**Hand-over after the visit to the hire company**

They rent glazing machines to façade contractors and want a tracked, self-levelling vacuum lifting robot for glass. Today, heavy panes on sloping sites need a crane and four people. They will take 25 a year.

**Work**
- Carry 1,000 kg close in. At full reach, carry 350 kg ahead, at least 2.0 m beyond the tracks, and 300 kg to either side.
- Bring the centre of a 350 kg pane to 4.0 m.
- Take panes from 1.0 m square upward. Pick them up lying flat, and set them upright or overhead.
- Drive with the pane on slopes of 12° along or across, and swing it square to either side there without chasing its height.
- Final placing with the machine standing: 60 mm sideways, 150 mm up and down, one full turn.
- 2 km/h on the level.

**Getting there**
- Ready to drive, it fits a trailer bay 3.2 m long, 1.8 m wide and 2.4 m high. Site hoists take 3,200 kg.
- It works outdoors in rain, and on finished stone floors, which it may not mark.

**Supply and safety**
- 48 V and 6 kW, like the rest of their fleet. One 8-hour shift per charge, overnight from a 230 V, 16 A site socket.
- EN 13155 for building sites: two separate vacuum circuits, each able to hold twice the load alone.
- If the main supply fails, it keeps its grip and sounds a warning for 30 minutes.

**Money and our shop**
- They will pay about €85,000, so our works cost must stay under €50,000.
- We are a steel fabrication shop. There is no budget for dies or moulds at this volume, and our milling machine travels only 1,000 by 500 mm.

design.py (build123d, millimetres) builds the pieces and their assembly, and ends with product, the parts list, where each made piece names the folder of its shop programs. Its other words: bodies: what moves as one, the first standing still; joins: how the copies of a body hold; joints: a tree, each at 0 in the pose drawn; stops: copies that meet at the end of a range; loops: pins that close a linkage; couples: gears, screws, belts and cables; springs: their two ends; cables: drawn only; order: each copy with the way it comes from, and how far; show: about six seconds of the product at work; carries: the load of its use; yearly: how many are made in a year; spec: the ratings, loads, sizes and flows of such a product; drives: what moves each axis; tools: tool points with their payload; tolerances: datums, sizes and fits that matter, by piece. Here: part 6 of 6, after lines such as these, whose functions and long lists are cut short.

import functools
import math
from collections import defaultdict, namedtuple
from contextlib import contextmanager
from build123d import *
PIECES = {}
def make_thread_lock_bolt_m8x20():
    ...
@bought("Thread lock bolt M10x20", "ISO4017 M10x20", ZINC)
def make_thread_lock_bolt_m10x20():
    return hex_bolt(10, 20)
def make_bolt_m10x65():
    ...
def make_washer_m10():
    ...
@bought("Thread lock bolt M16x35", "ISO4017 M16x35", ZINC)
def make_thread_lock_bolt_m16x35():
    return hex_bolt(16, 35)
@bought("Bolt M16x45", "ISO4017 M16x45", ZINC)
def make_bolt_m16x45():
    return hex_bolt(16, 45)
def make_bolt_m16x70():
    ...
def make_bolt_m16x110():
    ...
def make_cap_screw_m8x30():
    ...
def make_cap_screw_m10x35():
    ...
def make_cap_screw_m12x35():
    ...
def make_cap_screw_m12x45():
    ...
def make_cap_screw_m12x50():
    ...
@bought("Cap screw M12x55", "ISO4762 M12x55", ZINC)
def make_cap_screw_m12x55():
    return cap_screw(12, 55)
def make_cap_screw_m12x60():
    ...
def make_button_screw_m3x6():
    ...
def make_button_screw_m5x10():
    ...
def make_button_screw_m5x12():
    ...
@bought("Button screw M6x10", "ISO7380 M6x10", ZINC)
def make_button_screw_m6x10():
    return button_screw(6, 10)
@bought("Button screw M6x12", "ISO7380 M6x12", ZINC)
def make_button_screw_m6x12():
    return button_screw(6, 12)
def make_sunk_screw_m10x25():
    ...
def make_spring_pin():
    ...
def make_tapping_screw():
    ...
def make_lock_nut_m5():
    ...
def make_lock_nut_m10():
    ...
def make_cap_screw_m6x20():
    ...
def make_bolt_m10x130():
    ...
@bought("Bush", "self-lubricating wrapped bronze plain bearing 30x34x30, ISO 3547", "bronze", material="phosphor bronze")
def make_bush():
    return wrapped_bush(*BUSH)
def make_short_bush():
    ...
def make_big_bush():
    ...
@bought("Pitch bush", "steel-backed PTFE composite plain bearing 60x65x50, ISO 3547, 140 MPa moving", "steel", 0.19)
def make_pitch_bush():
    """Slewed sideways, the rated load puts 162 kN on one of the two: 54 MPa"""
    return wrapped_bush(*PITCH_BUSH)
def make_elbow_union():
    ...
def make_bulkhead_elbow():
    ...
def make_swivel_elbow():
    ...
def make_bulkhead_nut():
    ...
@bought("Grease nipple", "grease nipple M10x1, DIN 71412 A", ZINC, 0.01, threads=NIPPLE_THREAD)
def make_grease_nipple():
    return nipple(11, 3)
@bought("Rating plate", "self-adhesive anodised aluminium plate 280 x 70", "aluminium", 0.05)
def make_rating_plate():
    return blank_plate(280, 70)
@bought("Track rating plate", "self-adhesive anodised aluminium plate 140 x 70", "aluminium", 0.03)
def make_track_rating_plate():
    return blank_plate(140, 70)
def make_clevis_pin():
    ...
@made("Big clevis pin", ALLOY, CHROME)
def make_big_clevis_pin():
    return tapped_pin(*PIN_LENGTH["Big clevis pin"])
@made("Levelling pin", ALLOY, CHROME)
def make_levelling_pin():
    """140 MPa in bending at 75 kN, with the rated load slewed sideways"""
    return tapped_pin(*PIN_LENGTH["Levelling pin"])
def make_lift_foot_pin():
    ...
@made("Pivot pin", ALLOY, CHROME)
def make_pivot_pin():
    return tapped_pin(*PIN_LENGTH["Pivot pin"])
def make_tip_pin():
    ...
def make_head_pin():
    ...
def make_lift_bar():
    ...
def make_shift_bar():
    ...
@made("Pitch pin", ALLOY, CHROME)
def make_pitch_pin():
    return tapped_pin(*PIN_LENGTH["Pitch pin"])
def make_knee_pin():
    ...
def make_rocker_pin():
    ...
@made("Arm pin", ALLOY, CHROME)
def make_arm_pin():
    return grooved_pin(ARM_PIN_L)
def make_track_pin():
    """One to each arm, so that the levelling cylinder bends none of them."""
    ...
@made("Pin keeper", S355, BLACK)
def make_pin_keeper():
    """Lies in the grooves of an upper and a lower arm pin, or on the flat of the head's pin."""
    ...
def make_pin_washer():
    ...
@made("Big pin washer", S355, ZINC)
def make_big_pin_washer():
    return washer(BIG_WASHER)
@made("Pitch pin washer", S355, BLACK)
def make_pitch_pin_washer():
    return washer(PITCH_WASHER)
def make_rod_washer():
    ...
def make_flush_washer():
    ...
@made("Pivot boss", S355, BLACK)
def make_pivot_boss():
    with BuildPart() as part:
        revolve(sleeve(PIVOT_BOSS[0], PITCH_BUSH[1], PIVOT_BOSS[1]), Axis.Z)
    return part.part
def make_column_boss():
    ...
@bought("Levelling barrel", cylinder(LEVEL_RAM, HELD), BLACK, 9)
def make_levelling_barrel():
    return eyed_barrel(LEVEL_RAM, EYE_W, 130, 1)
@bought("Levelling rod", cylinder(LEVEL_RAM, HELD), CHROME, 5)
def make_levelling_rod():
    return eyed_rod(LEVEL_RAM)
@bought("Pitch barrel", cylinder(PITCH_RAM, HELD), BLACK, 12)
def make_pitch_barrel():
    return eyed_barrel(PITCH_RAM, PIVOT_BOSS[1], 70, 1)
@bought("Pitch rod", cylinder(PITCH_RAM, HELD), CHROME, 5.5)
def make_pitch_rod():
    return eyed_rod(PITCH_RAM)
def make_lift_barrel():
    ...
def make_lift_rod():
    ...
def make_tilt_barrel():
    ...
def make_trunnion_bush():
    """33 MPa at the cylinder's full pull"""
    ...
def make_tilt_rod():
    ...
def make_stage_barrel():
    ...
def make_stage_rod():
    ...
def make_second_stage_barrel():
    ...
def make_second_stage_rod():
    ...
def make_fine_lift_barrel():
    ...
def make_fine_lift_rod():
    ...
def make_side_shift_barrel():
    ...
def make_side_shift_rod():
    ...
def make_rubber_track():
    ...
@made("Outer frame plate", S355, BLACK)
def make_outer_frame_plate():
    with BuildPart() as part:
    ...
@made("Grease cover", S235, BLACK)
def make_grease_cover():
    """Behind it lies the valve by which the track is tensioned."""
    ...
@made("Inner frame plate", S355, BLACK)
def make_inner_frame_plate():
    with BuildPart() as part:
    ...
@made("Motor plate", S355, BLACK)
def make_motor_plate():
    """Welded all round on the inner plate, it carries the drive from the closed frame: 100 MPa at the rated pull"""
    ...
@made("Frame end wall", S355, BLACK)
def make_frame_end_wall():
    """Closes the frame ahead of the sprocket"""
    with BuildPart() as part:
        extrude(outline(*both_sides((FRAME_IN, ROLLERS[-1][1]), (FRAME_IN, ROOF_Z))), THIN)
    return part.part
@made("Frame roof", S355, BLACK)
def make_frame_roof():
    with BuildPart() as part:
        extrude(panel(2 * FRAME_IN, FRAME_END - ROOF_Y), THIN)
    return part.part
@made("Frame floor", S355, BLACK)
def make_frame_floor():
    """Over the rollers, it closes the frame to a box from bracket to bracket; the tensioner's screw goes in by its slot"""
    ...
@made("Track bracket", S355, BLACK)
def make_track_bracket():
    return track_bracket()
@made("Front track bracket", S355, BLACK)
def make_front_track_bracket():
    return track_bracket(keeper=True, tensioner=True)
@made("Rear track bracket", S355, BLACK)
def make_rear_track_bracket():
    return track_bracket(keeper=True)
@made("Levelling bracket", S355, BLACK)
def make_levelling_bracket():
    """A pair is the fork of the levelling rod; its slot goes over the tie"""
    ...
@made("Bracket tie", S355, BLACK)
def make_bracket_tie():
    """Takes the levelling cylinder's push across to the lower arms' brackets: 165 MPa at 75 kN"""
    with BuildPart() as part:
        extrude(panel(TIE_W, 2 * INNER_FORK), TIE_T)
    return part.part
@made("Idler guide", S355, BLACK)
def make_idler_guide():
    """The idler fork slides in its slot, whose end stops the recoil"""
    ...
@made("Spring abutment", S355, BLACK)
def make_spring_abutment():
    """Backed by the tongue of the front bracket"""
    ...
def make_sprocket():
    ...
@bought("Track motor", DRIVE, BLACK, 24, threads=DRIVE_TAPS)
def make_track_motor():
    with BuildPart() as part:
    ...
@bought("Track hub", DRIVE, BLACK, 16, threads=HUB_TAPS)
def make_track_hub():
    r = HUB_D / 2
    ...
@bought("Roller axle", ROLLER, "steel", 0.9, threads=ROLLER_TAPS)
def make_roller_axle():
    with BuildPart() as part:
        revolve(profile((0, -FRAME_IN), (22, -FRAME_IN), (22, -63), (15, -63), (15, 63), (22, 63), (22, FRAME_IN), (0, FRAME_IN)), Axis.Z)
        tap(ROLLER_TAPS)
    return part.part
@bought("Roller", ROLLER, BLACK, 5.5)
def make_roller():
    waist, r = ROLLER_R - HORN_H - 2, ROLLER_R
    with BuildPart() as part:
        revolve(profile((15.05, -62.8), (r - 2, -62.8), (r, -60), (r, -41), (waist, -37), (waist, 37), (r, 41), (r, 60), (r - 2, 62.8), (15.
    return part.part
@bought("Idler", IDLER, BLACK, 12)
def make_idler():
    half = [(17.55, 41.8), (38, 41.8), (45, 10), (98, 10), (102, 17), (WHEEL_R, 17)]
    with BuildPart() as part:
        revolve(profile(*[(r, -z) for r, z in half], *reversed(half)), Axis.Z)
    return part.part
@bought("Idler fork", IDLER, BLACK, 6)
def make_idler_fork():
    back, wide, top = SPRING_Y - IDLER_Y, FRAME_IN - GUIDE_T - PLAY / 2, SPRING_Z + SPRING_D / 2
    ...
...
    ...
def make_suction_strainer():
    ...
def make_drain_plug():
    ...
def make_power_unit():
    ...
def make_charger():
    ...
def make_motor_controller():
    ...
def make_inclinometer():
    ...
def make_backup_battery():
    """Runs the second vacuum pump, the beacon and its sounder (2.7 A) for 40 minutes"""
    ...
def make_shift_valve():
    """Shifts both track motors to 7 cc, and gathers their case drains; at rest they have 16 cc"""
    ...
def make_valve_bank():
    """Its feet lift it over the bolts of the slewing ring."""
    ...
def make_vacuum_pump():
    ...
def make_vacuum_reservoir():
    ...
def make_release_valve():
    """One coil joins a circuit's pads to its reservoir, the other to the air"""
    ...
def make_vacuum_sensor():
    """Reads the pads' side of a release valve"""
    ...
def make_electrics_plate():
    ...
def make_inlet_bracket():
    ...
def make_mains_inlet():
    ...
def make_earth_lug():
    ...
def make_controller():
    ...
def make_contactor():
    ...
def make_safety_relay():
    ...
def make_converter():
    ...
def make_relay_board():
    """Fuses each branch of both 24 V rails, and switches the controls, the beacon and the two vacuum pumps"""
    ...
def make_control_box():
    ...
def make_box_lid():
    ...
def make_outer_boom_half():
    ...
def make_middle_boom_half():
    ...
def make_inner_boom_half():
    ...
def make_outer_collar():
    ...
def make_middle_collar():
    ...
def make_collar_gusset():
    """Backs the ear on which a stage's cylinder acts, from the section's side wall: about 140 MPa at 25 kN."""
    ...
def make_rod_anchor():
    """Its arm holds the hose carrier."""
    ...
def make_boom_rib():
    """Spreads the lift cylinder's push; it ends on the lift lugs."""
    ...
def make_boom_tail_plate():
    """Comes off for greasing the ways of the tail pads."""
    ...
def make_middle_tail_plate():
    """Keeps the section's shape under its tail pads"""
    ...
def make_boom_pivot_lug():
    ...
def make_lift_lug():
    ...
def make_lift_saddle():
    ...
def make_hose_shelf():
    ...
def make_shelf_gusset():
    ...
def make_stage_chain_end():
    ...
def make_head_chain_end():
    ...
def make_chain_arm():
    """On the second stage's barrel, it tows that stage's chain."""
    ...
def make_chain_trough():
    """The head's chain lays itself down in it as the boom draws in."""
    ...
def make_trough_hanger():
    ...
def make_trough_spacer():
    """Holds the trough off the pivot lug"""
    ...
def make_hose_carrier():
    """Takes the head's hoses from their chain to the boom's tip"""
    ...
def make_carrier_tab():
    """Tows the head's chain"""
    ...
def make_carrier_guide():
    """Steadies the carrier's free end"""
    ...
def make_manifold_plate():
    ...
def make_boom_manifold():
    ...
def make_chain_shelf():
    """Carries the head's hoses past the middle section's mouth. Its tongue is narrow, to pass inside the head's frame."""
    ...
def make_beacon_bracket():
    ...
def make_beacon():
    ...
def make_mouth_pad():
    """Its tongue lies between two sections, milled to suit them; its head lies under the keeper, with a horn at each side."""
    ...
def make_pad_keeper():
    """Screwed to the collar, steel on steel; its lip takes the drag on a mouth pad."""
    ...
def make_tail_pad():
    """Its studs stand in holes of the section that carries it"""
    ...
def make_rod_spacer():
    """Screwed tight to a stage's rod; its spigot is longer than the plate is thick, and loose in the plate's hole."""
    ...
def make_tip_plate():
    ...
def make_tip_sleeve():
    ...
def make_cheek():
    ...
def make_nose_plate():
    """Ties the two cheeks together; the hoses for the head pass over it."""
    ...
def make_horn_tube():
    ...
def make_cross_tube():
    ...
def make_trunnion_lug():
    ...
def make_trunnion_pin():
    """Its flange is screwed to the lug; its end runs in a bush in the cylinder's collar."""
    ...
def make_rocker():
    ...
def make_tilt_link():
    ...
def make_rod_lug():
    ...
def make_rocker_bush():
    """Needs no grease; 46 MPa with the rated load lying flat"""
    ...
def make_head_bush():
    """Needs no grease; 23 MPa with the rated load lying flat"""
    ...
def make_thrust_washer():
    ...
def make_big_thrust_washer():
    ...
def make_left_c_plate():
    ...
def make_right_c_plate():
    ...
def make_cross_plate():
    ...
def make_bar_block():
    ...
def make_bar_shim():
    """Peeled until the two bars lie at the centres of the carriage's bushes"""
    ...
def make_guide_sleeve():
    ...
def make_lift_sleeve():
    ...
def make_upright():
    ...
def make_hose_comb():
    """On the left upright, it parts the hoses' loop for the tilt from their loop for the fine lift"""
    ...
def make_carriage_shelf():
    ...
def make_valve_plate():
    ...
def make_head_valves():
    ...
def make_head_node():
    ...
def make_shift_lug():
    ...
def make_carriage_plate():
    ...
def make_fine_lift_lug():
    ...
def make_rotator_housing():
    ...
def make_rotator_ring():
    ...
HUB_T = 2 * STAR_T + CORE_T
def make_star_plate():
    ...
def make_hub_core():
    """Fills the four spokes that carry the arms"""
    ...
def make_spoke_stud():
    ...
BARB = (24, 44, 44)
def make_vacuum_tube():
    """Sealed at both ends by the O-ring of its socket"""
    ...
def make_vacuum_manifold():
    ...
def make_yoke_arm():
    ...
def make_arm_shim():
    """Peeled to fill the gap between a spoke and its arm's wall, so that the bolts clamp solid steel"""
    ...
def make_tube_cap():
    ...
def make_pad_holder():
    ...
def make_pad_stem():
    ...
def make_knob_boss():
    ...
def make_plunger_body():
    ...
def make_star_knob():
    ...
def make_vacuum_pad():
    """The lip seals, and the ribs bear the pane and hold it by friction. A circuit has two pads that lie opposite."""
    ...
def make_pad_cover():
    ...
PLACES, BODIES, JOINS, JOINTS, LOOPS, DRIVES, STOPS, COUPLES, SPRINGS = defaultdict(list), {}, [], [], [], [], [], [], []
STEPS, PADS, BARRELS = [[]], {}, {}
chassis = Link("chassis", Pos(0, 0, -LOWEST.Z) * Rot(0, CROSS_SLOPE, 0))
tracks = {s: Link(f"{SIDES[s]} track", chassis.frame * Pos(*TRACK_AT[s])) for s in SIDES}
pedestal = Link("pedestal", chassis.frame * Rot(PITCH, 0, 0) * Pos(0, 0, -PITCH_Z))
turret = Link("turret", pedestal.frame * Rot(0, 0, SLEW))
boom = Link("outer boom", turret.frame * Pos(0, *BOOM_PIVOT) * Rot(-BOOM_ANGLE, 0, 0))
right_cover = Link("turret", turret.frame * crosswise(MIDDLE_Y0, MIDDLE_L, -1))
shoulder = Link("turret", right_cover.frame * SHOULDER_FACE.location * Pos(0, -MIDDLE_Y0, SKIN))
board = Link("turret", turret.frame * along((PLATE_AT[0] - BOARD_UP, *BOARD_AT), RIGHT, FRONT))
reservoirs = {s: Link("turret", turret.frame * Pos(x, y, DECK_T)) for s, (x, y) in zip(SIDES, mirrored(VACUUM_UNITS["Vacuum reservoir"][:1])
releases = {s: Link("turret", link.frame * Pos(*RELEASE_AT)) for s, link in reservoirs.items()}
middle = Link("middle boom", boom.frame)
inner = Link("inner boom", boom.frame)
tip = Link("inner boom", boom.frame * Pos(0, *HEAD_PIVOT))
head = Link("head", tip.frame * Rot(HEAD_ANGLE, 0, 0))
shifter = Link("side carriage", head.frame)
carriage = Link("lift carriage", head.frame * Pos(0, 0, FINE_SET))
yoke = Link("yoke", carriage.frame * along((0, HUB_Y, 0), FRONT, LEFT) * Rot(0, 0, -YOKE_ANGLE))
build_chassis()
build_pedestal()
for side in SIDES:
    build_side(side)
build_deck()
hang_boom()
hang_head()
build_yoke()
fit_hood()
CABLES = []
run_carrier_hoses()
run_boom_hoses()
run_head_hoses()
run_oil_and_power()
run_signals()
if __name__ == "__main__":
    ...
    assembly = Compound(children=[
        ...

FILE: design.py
        *[place * make_cap_screw_m12x45() for place in PLACES["Cap screw M12x45"]],  # Cap screw M12x45
        *[place * make_sprocket() for place in PLACES["Sprocket"]],  # Sprocket
        *[place * make_cap_screw_m10x35() for place in PLACES["Cap screw M10x35"]],  # Cap screw M10x35
        *[place * make_rubber_track() for place in PLACES["Rubber track"]],  # Rubber track
        *[place * make_track_pin() for place in PLACES["Track pin"]],  # Track pin
        *[place * make_ring_bed() for place in PLACES["Ring bed"]],  # Ring bed
        *[place * make_deck() for place in PLACES["Deck"]],  # Deck
        *[place * make_column_web() for place in PLACES["Column web"]],  # Column web
        *[place * make_column_side() for place in PLACES["Column side"]],  # Column side
        *[place * make_column_back() for place in PLACES["Column back"]],  # Column back
        *[place * make_column_boss() for place in PLACES["Column boss"]],  # Column boss
        *[place * make_battery_nest() for place in PLACES["Battery nest"]],  # Battery nest
        *[place * make_side_rim() for place in PLACES["Side rim"]],  # Side rim
        *[place * make_front_rim() for place in PLACES["Front rim"]],  # Front rim
        *[place * make_rear_rim() for place in PLACES["Rear rim"]],  # Rear rim

        *[place * make_dog_core() for place in PLACES["Dog core"]],  # Dog core
        *[place * make_slew_dog() for place in PLACES["Slew dog"]],  # Slew dog
        *[place * make_hoop() for place in PLACES["Hoop"]],  # Hoop
        *[place * make_big_bush() for place in PLACES["Big bush"]],  # Big bush
        *[place * make_bolt_m16x70() for place in PLACES["Bolt M16x70"]],  # Bolt M16x70
        *[place * make_lift_barrel() for place in PLACES["Lift barrel"]],  # Lift barrel
        *[place * make_lift_rod() for place in PLACES["Lift rod"]],  # Lift rod
        *[place * make_lift_foot_pin() for place in PLACES["Lift foot pin"]],  # Lift foot pin
        *[place * make_nest_liner() for place in PLACES["Nest liner"]],  # Nest liner
        *[place * make_battery() for place in PLACES["Battery"]],  # Battery
        *[place * make_battery_rod() for place in PLACES["Battery rod"]],  # Battery rod
        *[place * make_battery_bar() for place in PLACES["Battery bar"]],  # Battery bar
        *[place * make_bar_sleeve() for place in PLACES["Bar sleeve"]],  # Bar sleeve
        *[place * make_lock_nut_m10() for place in PLACES["Lock nut M10"]],  # Lock nut M10
        *[place * make_post_clamp() for place in PLACES["Post clamp"]],  # Post clamp
        *[place * make_battery_fuse() for place in PLACES["Battery fuse"]],  # Battery fuse
        *[place * make_vacuum_pump() for place in PLACES["Vacuum pump"]],  # Vacuum pump
        *[place * make_thread_lock_bolt_m8x20() for place in PLACES["Thread lock bolt M8x20"]],  # Thread lock bolt M8x20
        *[place * make_vacuum_reservoir() for place in PLACES["Vacuum reservoir"]],  # Vacuum reservoir
        *[place * make_release_valve() for place in PLACES["Release valve"]],  # Release valve
        *[place * make_vacuum_sensor() for place in PLACES["Vacuum sensor"]],  # Vacuum sensor
        *[place * make_counterweight() for place in PLACES["Counterweight"]],  # Counterweight
        *[place * make_bolt_m16x110() for place in PLACES["Bolt M16x110"]],  # Bolt M16x110
        *[place * make_power_unit() for place in PLACES["Power unit"]],  # Power unit
        *[place * make_charger() for place in PLACES["Charger"]],  # Charger
        *[place * make_motor_controller() for place in PLACES["Motor controller"]],  # Motor controller
        *[place * make_inclinometer() for place in PLACES["Inclinometer"]],  # Inclinometer
        *[place * make_backup_battery() for place in PLACES["Backup battery"]],  # Backup battery
        *[place * make_shift_valve() for place in PLACES["Shift valve"]],  # Shift valve
        *[place * make_tank_floor() for place in PLACES["Tank floor"]],  # Tank floor
        *[place * make_tank_shell() for place in PLACES["Tank shell"]],  # Tank shell
        *[place * make_tank_end() for place in PLACES["Tank end"]],  # Tank end
        *[place * make_tank_bung() for place in PLACES["Tank bung"]],  # Tank bung
        *[place * make_return_filter() for place in PLACES["Return filter"]],  # Return filter
        *[place * make_suction_strainer() for place in PLACES["Suction strainer"]],  # Suction strainer
        *[place * make_drain_plug() for place in PLACES["Drain plug"]],  # Drain plug
        *[place * make_inlet_bracket() for place in PLACES["Inlet bracket"]],  # Inlet bracket
        *[place * make_mains_inlet() for place in PLACES["Mains inlet"]],  # Mains inlet
        *[place * make_button_screw_m5x10() for place in PLACES["Button screw M5x10"]],  # Button screw M5x10
        *[place * make_electrics_plate() for place in PLACES["Electrics plate"]],  # Electrics plate
        *[place * make_controller() for place in PLACES["Controller"]],  # Controller
        *[place * make_contactor() for place in PLACES["Contactor"]],  # Contactor
        *[place * make_converter() for place in PLACES["Converter"]],  # Converter
        *[place * make_safety_relay() for place in PLACES["Safety relay"]],  # Safety relay
        *[place * make_control_box() for place in PLACES["Control box"]],  # Control box
        *[place * make_relay_board() for place in PLACES["Relay board"]],  # Relay board
        *[place * make_button_screw_m3x6() for place in PLACES["Button screw M3x6"]],  # Button screw M3x6
        *[place * make_box_lid() for place in PLACES["Box lid"]],  # Box lid
        *[place * make_button_screw_m5x12() for place in PLACES["Button screw M5x12"]],  # Button screw M5x12
        *[place * make_valve_bank() for place in PLACES["Valve bank"]],  # Valve bank
        *[place * make_earth_lug() for place in PLACES["Earth lug"]],  # Earth lug
        *[place * make_hose_clamp() for place in PLACES["Hose clamp"]],  # Hose clamp
        *[place * make_bolt_m10x130() for place in PLACES["Bolt M10x130"]],  # Bolt M10x130
        *[place * make_outer_boom_half() for place in PLACES["Outer boom half"]],  # Outer boom half
        *[place * make_boom_rib() for place in PLACES["Boom rib"]],  # Boom rib
        *[place * make_lift_saddle() for place in PLACES["Lift saddle"]],  # Lift saddle
        *[place * make_lift_lug() for place in PLACES["Lift lug"]],  # Lift lug
        *[place * make_boom_pivot_lug() for place in PLACES["Boom pivot lug"]],  # Boom pivot lug
        *[place * make_outer_collar() for place in PLACES["Outer collar"]],  # Outer collar
        *[place * make_collar_gusset() for place in PLACES["Collar gusset"]],  # Collar gusset
        *[place * make_hose_shelf() for place in PLACES["Hose shelf"]],  # Hose shelf
        *[place * make_shelf_gusset() for place in PLACES["Shelf gusset"]],  # Shelf gusset
        *[place * make_manifold_plate() for place in PLACES["Manifold plate"]],  # Manifold plate
        *[place * make_trough_spacer() for place in PLACES["Trough spacer"]],  # Trough spacer
        *[place * make_chain_trough() for place in PLACES["Chain trough"]],  # Chain trough
        *[place * make_trough_hanger() for place in PLACES["Trough hanger"]],  # Trough hanger
        *[place * make_beacon_bracket() for place in PLACES["Beacon bracket"]],  # Beacon bracket
        *[place * make_middle_boom_half() for place in PLACES["Middle boom half"]],  # Middle boom half
        *[place * make_middle_collar() for place in PLACES["Middle collar"]],  # Middle collar
        *[place * make_middle_tail_plate() for place in PLACES["Middle tail plate"]],  # Middle tail plate
        *[place * make_chain_shelf() for place in PLACES["Chain shelf"]],  # Chain shelf
        *[place * make_carrier_guide() for place in PLACES["Carrier guide"]],  # Carrier guide
        *[place * make_cap_screw_m6x20() for place in PLACES["Cap screw M6x20"]],  # Cap screw M6x20
        *[place * make_tail_pad() for place in PLACES["Tail pad"]],  # Tail pad
        *[place * make_mouth_pad() for place in PLACES["Mouth pad"]],  # Mouth pad
        *[place * make_pad_keeper() for place in PLACES["Pad keeper"]],  # Pad keeper
        *[place * make_cap_screw_m8x30() for place in PLACES["Cap screw M8x30"]],  # Cap screw M8x30
        *[place * make_inner_boom_half() for place in PLACES["Inner boom half"]],  # Inner boom half
        *[place * make_rod_anchor() for place in PLACES["Rod anchor"]],  # Rod anchor
        *[place * make_tip_plate() for place in PLACES["Tip plate"]],  # Tip plate
        *[place * make_tip_sleeve() for place in PLACES["Tip sleeve"]],  # Tip sleeve
        *[place * make_hose_carrier() for place in PLACES["Hose carrier"]],  # Hose carrier
        *[place * make_carrier_tab() for place in PLACES["Carrier tab"]],  # Carrier tab
        *[place * make_rod_spacer() for place in PLACES["Rod spacer"]],  # Rod spacer
        *[place * make_second_stage_barrel() for place in PLACES["Second stage barrel"]],  # Second stage barrel
        *[place * make_second_stage_rod() for place in PLACES["Second stage rod"]],  # Second stage rod
        *[place * make_rod_washer() for place in PLACES["Rod washer"]],  # Rod washer
        *[place * make_cap_screw_m12x50() for place in PLACES["Cap screw M12x50"]],  # Cap screw M12x50
        *[place * make_elbow_union() for place in PLACES["Elbow union"]],  # Elbow union
        *[place * make_stage_barrel() for place in PLACES["Stage barrel"]],  # Stage barrel
        *[place * make_stage_rod() for place in PLACES["Stage rod"]],  # Stage rod
        *[place * make_chain_arm() for place in PLACES["Chain arm"]],  # Chain arm
        *[place * make_stage_chain_end() for place in PLACES["Stage chain end"]],  # Stage chain end
        *[place * make_head_chain_end() for place in PLACES["Head chain end"]],  # Head chain end
        *[place * make_bulkhead_elbow() for place in PLACES["Bulkhead elbow"]],  # Bulkhead elbow
        *[place * make_bulkhead_nut() for place in PLACES["Bulkhead nut"]],  # Bulkhead nut
        *[place * make_swivel_elbow() for place in PLACES["Swivel elbow"]],  # Swivel elbow
        *[place * make_boom_tail_plate() for place in PLACES["Boom tail plate"]],  # Boom tail plate
        *[place * make_boom_manifold() for place in PLACES["Boom manifold"]],  # Boom manifold
        *[place * make_beacon() for place in PLACES["Beacon"]],  # Beacon
        *[place * make_horn_tube() for place in PLACES["Horn tube"]],  # Horn tube
        *[place * make_trunnion_lug() for place in PLACES["Trunnion lug"]],  # Trunnion lug
        *[place * make_cheek() for place in PLACES["Cheek"]],  # Cheek
        *[place * make_nose_plate() for place in PLACES["Nose plate"]],  # Nose plate
        *[place * make_tip_pin() for place in PLACES["Tip pin"]],  # Tip pin
        *[place * make_flush_washer() for place in PLACES["Flush washer"]],  # Flush washer
        *[place * make_sunk_screw_m10x25() for place in PLACES["Sunk screw M10x25"]],  # Sunk screw M10x25
        *[place * make_cross_plate() for place in PLACES["Cross plate"]],  # Cross plate
        *[place * make_left_c_plate() for place in PLACES["Left C plate"]],  # Left C plate
        *[place * make_right_c_plate() for place in PLACES["Right C plate"]],  # Right C plate
        *[place * make_head_bush() for place in PLACES["Head bush"]],  # Head bush
        *[place * make_upright() for place in PLACES["Upright"]],  # Upright
        *[place * make_valve_plate() for place in PLACES["Valve plate"]],  # Valve plate
        *[place * make_carriage_shelf() for place in PLACES["Carriage shelf"]],  # Carriage shelf
        *[place * make_guide_sleeve() for place in PLACES["Guide sleeve"]],  # Guide sleeve
        *[place * make_shift_lug() for place in PLACES["Shift lug"]],  # Shift lug
        *[place * make_head_valves() for place in PLACES["Head valves"]],  # Head valves
        *[place * make_head_node() for place in PLACES["Head node"]],  # Head node
        *[place * make_hose_comb() for place in PLACES["Hose comb"]],  # Hose comb
        *[place * make_fine_lift_barrel() for place in PLACES["Fine lift barrel"]],  # Fine lift barrel
        *[place * make_fine_lift_rod() for place in PLACES["Fine lift rod"]],  # Fine lift rod
        *[place * make_carriage_plate() for place in PLACES["Carriage plate"]],  # Carriage plate
        *[place * make_fine_lift_lug() for place in PLACES["Fine lift lug"]],  # Fine lift lug
        *[place * make_lift_sleeve() for place in PLACES["Lift sleeve"]],  # Lift sleeve
        *[place * make_lift_bar() for place in PLACES["Lift bar"]],  # Lift bar
        *[place * make_pin_washer() for place in PLACES["Pin washer"]],  # Pin washer
        *[place * make_cap_screw_m12x35() for place in PLACES["Cap screw M12x35"]],  # Cap screw M12x35
        *[place * make_shift_bar() for place in PLACES["Shift bar"]],  # Shift bar
        *[place * make_bar_block() for place in PLACES["Bar block"]],  # Bar block
        *[place * make_bar_shim() for place in PLACES["Bar shim"]],  # Bar shim
        *[place * make_side_shift_barrel() for place in PLACES["Side shift barrel"]],  # Side shift barrel
        *[place * make_side_shift_rod() for place in PLACES["Side shift rod"]],  # Side shift rod
        *[place * make_big_thrust_washer() for place in PLACES["Big thrust washer"]],  # Big thrust washer
        *[place * make_head_pin() for place in PLACES["Head pin"]],  # Head pin
        *[place * make_thrust_washer() for place in PLACES["Thrust washer"]],  # Thrust washer
        *[place * make_rocker() for place in PLACES["Rocker"]],  # Rocker
        *[place * make_rocker_bush() for place in PLACES["Rocker bush"]],  # Rocker bush
        *[place * make_rocker_pin() for place in PLACES["Rocker pin"]],  # Rocker pin
        *[place * make_spring_pin() for place in PLACES["Spring pin"]],  # Spring pin
        *[place * make_cross_tube() for place in PLACES["Cross tube"]],  # Cross tube
        *[place * make_rod_lug() for place in PLACES["Rod lug"]],  # Rod lug
        *[place * make_tilt_link() for place in PLACES["Tilt link"]],  # Tilt link
        *[place * make_short_bush() for place in PLACES["Short bush"]],  # Short bush
        *[place * make_knee_pin() for place in PLACES["Knee pin"]],  # Knee pin
        *[place * make_tilt_barrel() for place in PLACES["Tilt barrel"]],  # Tilt barrel
        *[place * make_tilt_rod() for place in PLACES["Tilt rod"]],  # Tilt rod
        *[place * make_trunnion_bush() for place in PLACES["Trunnion bush"]],  # Trunnion bush
        *[place * make_clevis_pin() for place in PLACES["Clevis pin"]],  # Clevis pin
        *[place * make_trunnion_pin() for place in PLACES["Trunnion pin"]],  # Trunnion pin
        *[place * make_rotator_housing() for place in PLACES["Rotator housing"]],  # Rotator housing
        *[place * make_rotator_ring() for place in PLACES["Rotator ring"]],  # Rotator ring
        *[place * make_star_plate() for place in PLACES["Star plate"]],  # Star plate
        *[place * make_hub_core() for place in PLACES["Hub core"]],  # Hub core
        *[place * make_spoke_stud() for place in PLACES["Spoke stud"]],  # Spoke stud
        *[place * make_arm_shim() for place in PLACES["Arm shim"]],  # Arm shim
        *[place * make_yoke_arm() for place in PLACES["Yoke arm"]],  # Yoke arm
        *[place * make_bolt_m10x65() for place in PLACES["Bolt M10x65"]],  # Bolt M10x65
        *[place * make_washer_m10() for place in PLACES["Washer M10"]],  # Washer M10
        *[place * make_cap_screw_m12x60() for place in PLACES["Cap screw M12x60"]],  # Cap screw M12x60
        *[place * make_vacuum_tube() for place in PLACES["Vacuum tube"]],  # Vacuum tube
        *[place * make_vacuum_manifold() for place in PLACES["Vacuum manifold"]],  # Vacuum manifold
        *[place * make_pad_holder() for place in PLACES["Pad holder"]],  # Pad holder
        *[place * make_pad_stem() for place in PLACES["Pad stem"]],  # Pad stem
        *[place * make_knob_boss() for place in PLACES["Knob boss"]],  # Knob boss
        *[place * make_plunger_body() for place in PLACES["Plunger body"]],  # Plunger body
        *[place * make_star_knob() for place in PLACES["Star knob"]],  # Star knob
        *[place * make_tube_cap() for place in PLACES["Tube cap"]],  # Tube cap
        *[place * make_vacuum_pad() for place in PLACES["Vacuum pad"]],  # Vacuum pad
        *[place * make_pad_cover() for place in PLACES["Pad cover"]],  # Pad cover
        *[place * make_rear_cover() for place in PLACES["Rear cover"]],  # Rear cover
        *[place * make_rear_panel() for place in PLACES["Rear panel"]],  # Rear panel
        *[place * make_left_cover() for place in PLACES["Left cover"]],  # Left cover
        *[place * make_edge_trim() for place in PLACES["Edge trim"]],  # Edge trim
        *[place * make_right_cover() for place in PLACES["Right cover"]],  # Right cover
        *[place * make_window_pane() for place in PLACES["Window pane"]],  # Window pane
        *[place * make_lock_nut_m5() for place in PLACES["Lock nut M5"]],  # Lock nut M5
        *[place * make_control_panel() for place in PLACES["Control panel"]],  # Control panel
        *[place * make_tapping_screw() for place in PLACES["Tapping screw"]],  # Tapping screw
        *[place * make_isolator() for place in PLACES["Isolator"]],  # Isolator
        *[place * make_stop_button() for place in PLACES["Stop button"]],  # Stop button
        *[place * make_panel_nut() for place in PLACES["Panel nut"]],  # Panel nut
        *[place * make_remote() for place in PLACES["Remote"]],  # Remote
        *[place * make_nose_skirt() for place in PLACES["Nose skirt"]],  # Nose skirt
        *[place * make_nose_top() for place in PLACES["Nose top"]],  # Nose top
        *[place * make_left_bevel() for place in PLACES["Left bevel"]],  # Left bevel
        *[place * make_left_nose_side() for place in PLACES["Left nose side"]],  # Left nose side
        *[place * make_right_bevel() for place in PLACES["Right bevel"]],  # Right bevel
        *[place * make_right_nose_side() for place in PLACES["Right nose side"]],  # Right nose side
        *[place * make_door() for place in PLACES["Door"]],  # Door
        *[place * make_hinge_pin_half() for place in PLACES["Hinge pin half"]],  # Hinge pin half
        *[place * make_hinge_socket_half() for place in PLACES["Hinge socket half"]],  # Hinge socket half
        *[place * make_lock_housing() for place in PLACES["Lock housing"]],  # Lock housing
        *[place * make_lock_spindle() for place in PLACES["Lock spindle"]],  # Lock spindle
        *[place * make_lock_cam() for place in PLACES["Lock cam"]],  # Lock cam
    ])

AXES = ("left levelling", "right levelling", "pitch", "slew", "boom lift", "telescope 1", "telescope 2", "head tilt", "side shift", "fine lift", "rotation", "left drive", "right drive")


def pose(*values, seconds):
    return {"move": dict(zip(AXES, values)), "seconds": seconds}


product = {
    "name": "Tracked self-levelling vacuum glazing robot",
    "yearly": 25,

    "pieces": PIECES,
    "bodies": BODIES,
    "joins": JOINS,
    "joints": JOINTS,
    "stops": STOPS,
    "loops": LOOPS,
    "couples": COUPLES,
    "springs": SPRINGS,
    "drives": DRIVES,
    "tolerances": {"together": [["Yoke arm", "Star plate"], ["Yoke arm", "Hub core"], ["Star plate", "Hub core"]]},
    # 1,000 kg is the rating with the boom drawn in. Run out, as it stands, the load-moment control allows 350 kg
    "tools": [{"on": "Vacuum manifold-1", "at": yoke.point((0, 0, HUB_T + BARB[2] + 17)), "payload_kg": 1000}],
    "carries": [{"on": [f"Vacuum pad-{n}" for n in range(1, 5)], "newtons": 9810}],
    # Rails: 230 V 16 A from the inlet to the charger alone; the inlet's earth has its own stud on the deck.
    #   48 V from eight blocks, 420 Ah, through the fuse on the post (200 A), the isolator and the contactor to the motor controller
    #   (275 A) and the pump motor (6 kW, 150 A), on 50 mm2. 24 V 20 A from the converter, fed ahead of the contactor by a 15 A fuse.
    #   A second rail of 24 V 5 A comes from the backup battery, which the converter keeps charged and the key's second pole enables.
    # Relay board, a fuse to each branch and none in common. On the converter's rail: the valves (7.5 A), the controls (2 A), by the key,
    #   and vacuum pump 1 (2.5 A). On the backup rail: vacuum pump 2, and the beacon with its sounder, which the controller or the backup
    #   battery's power-fail contact sets off. Each pump keeps its reservoir empty by that reservoir's switch, whatever the stop buttons do.
    # Safety relay: the stop buttons on the hood and on the remote lie in series in both its channels, and so do two safe outputs of
    #   the controller. Its three contacts feed the contactor's coil, the enable valves and the controller's valve outputs. It closes
    #   only on the panel's reset button, and only if the contactor's mirror contact shows that it had opened.
    # Controller: the coils of both valve banks (a section each for two drives, two levelling cylinders, pitch, slew, lift, two
    #   telescope stages and the head's supply), the tracks' shift valve (0.8 A), the alarm, and by CAN the motor controller,
    #   inclinometer, arm sensors, control panel, remote and head node.
    # Vacuum: each release valve (two coils, 0.4 A) and each vacuum sensor has its own lead to the controller's upper connector. One key of
    #   the remote grips; two keys held together let go. While gripping, either circuit weaker than VACUUM_WARN, or a broken sensor loop,
    #   sounds the alarm and bars lifting and driving; lowering stays free.
    # Head node: head valve coils (tilt, side shift, fine lift, rotation) and the rotator's encoder.
    # Each cylinder's position sensor and each motor's encoder has its lead in the sleeve of that drive's twin hose; the second
    #   telescope stage's lies between its two hoses, in their chain. The track brakes are released by their hoses' pressure.
    "cables": CABLES,
    "order": STEPS[0],
    "show": [
        pose(-8, -7, 14, -45, -14, -500, -600, -13, 0, -120, 0, 0, 0, seconds=1.5),
        pose(-8, -7, 14, -45, 12, -300, -400, 12, 0, -120, 90, 0, 0, seconds=1.5),
        pose(0, 0, 14, -95, 28, 0, 0, 28, -30, -120, 90, 360, 360, seconds=1.5),
        pose(0, 0, 14, -95, 28, 0, 0, 28, 30, 0, 90, 360, 360, seconds=0.7),
        pose(0, 0, 0, 0, 0, 0, 0, 0, 0, 0, 0, 0, 0, seconds=1.5),
    ],
    "spec": {"grams": 2850000, "volts": 48, "watts": 6000, "use": "vehicle, outdoor"},
}
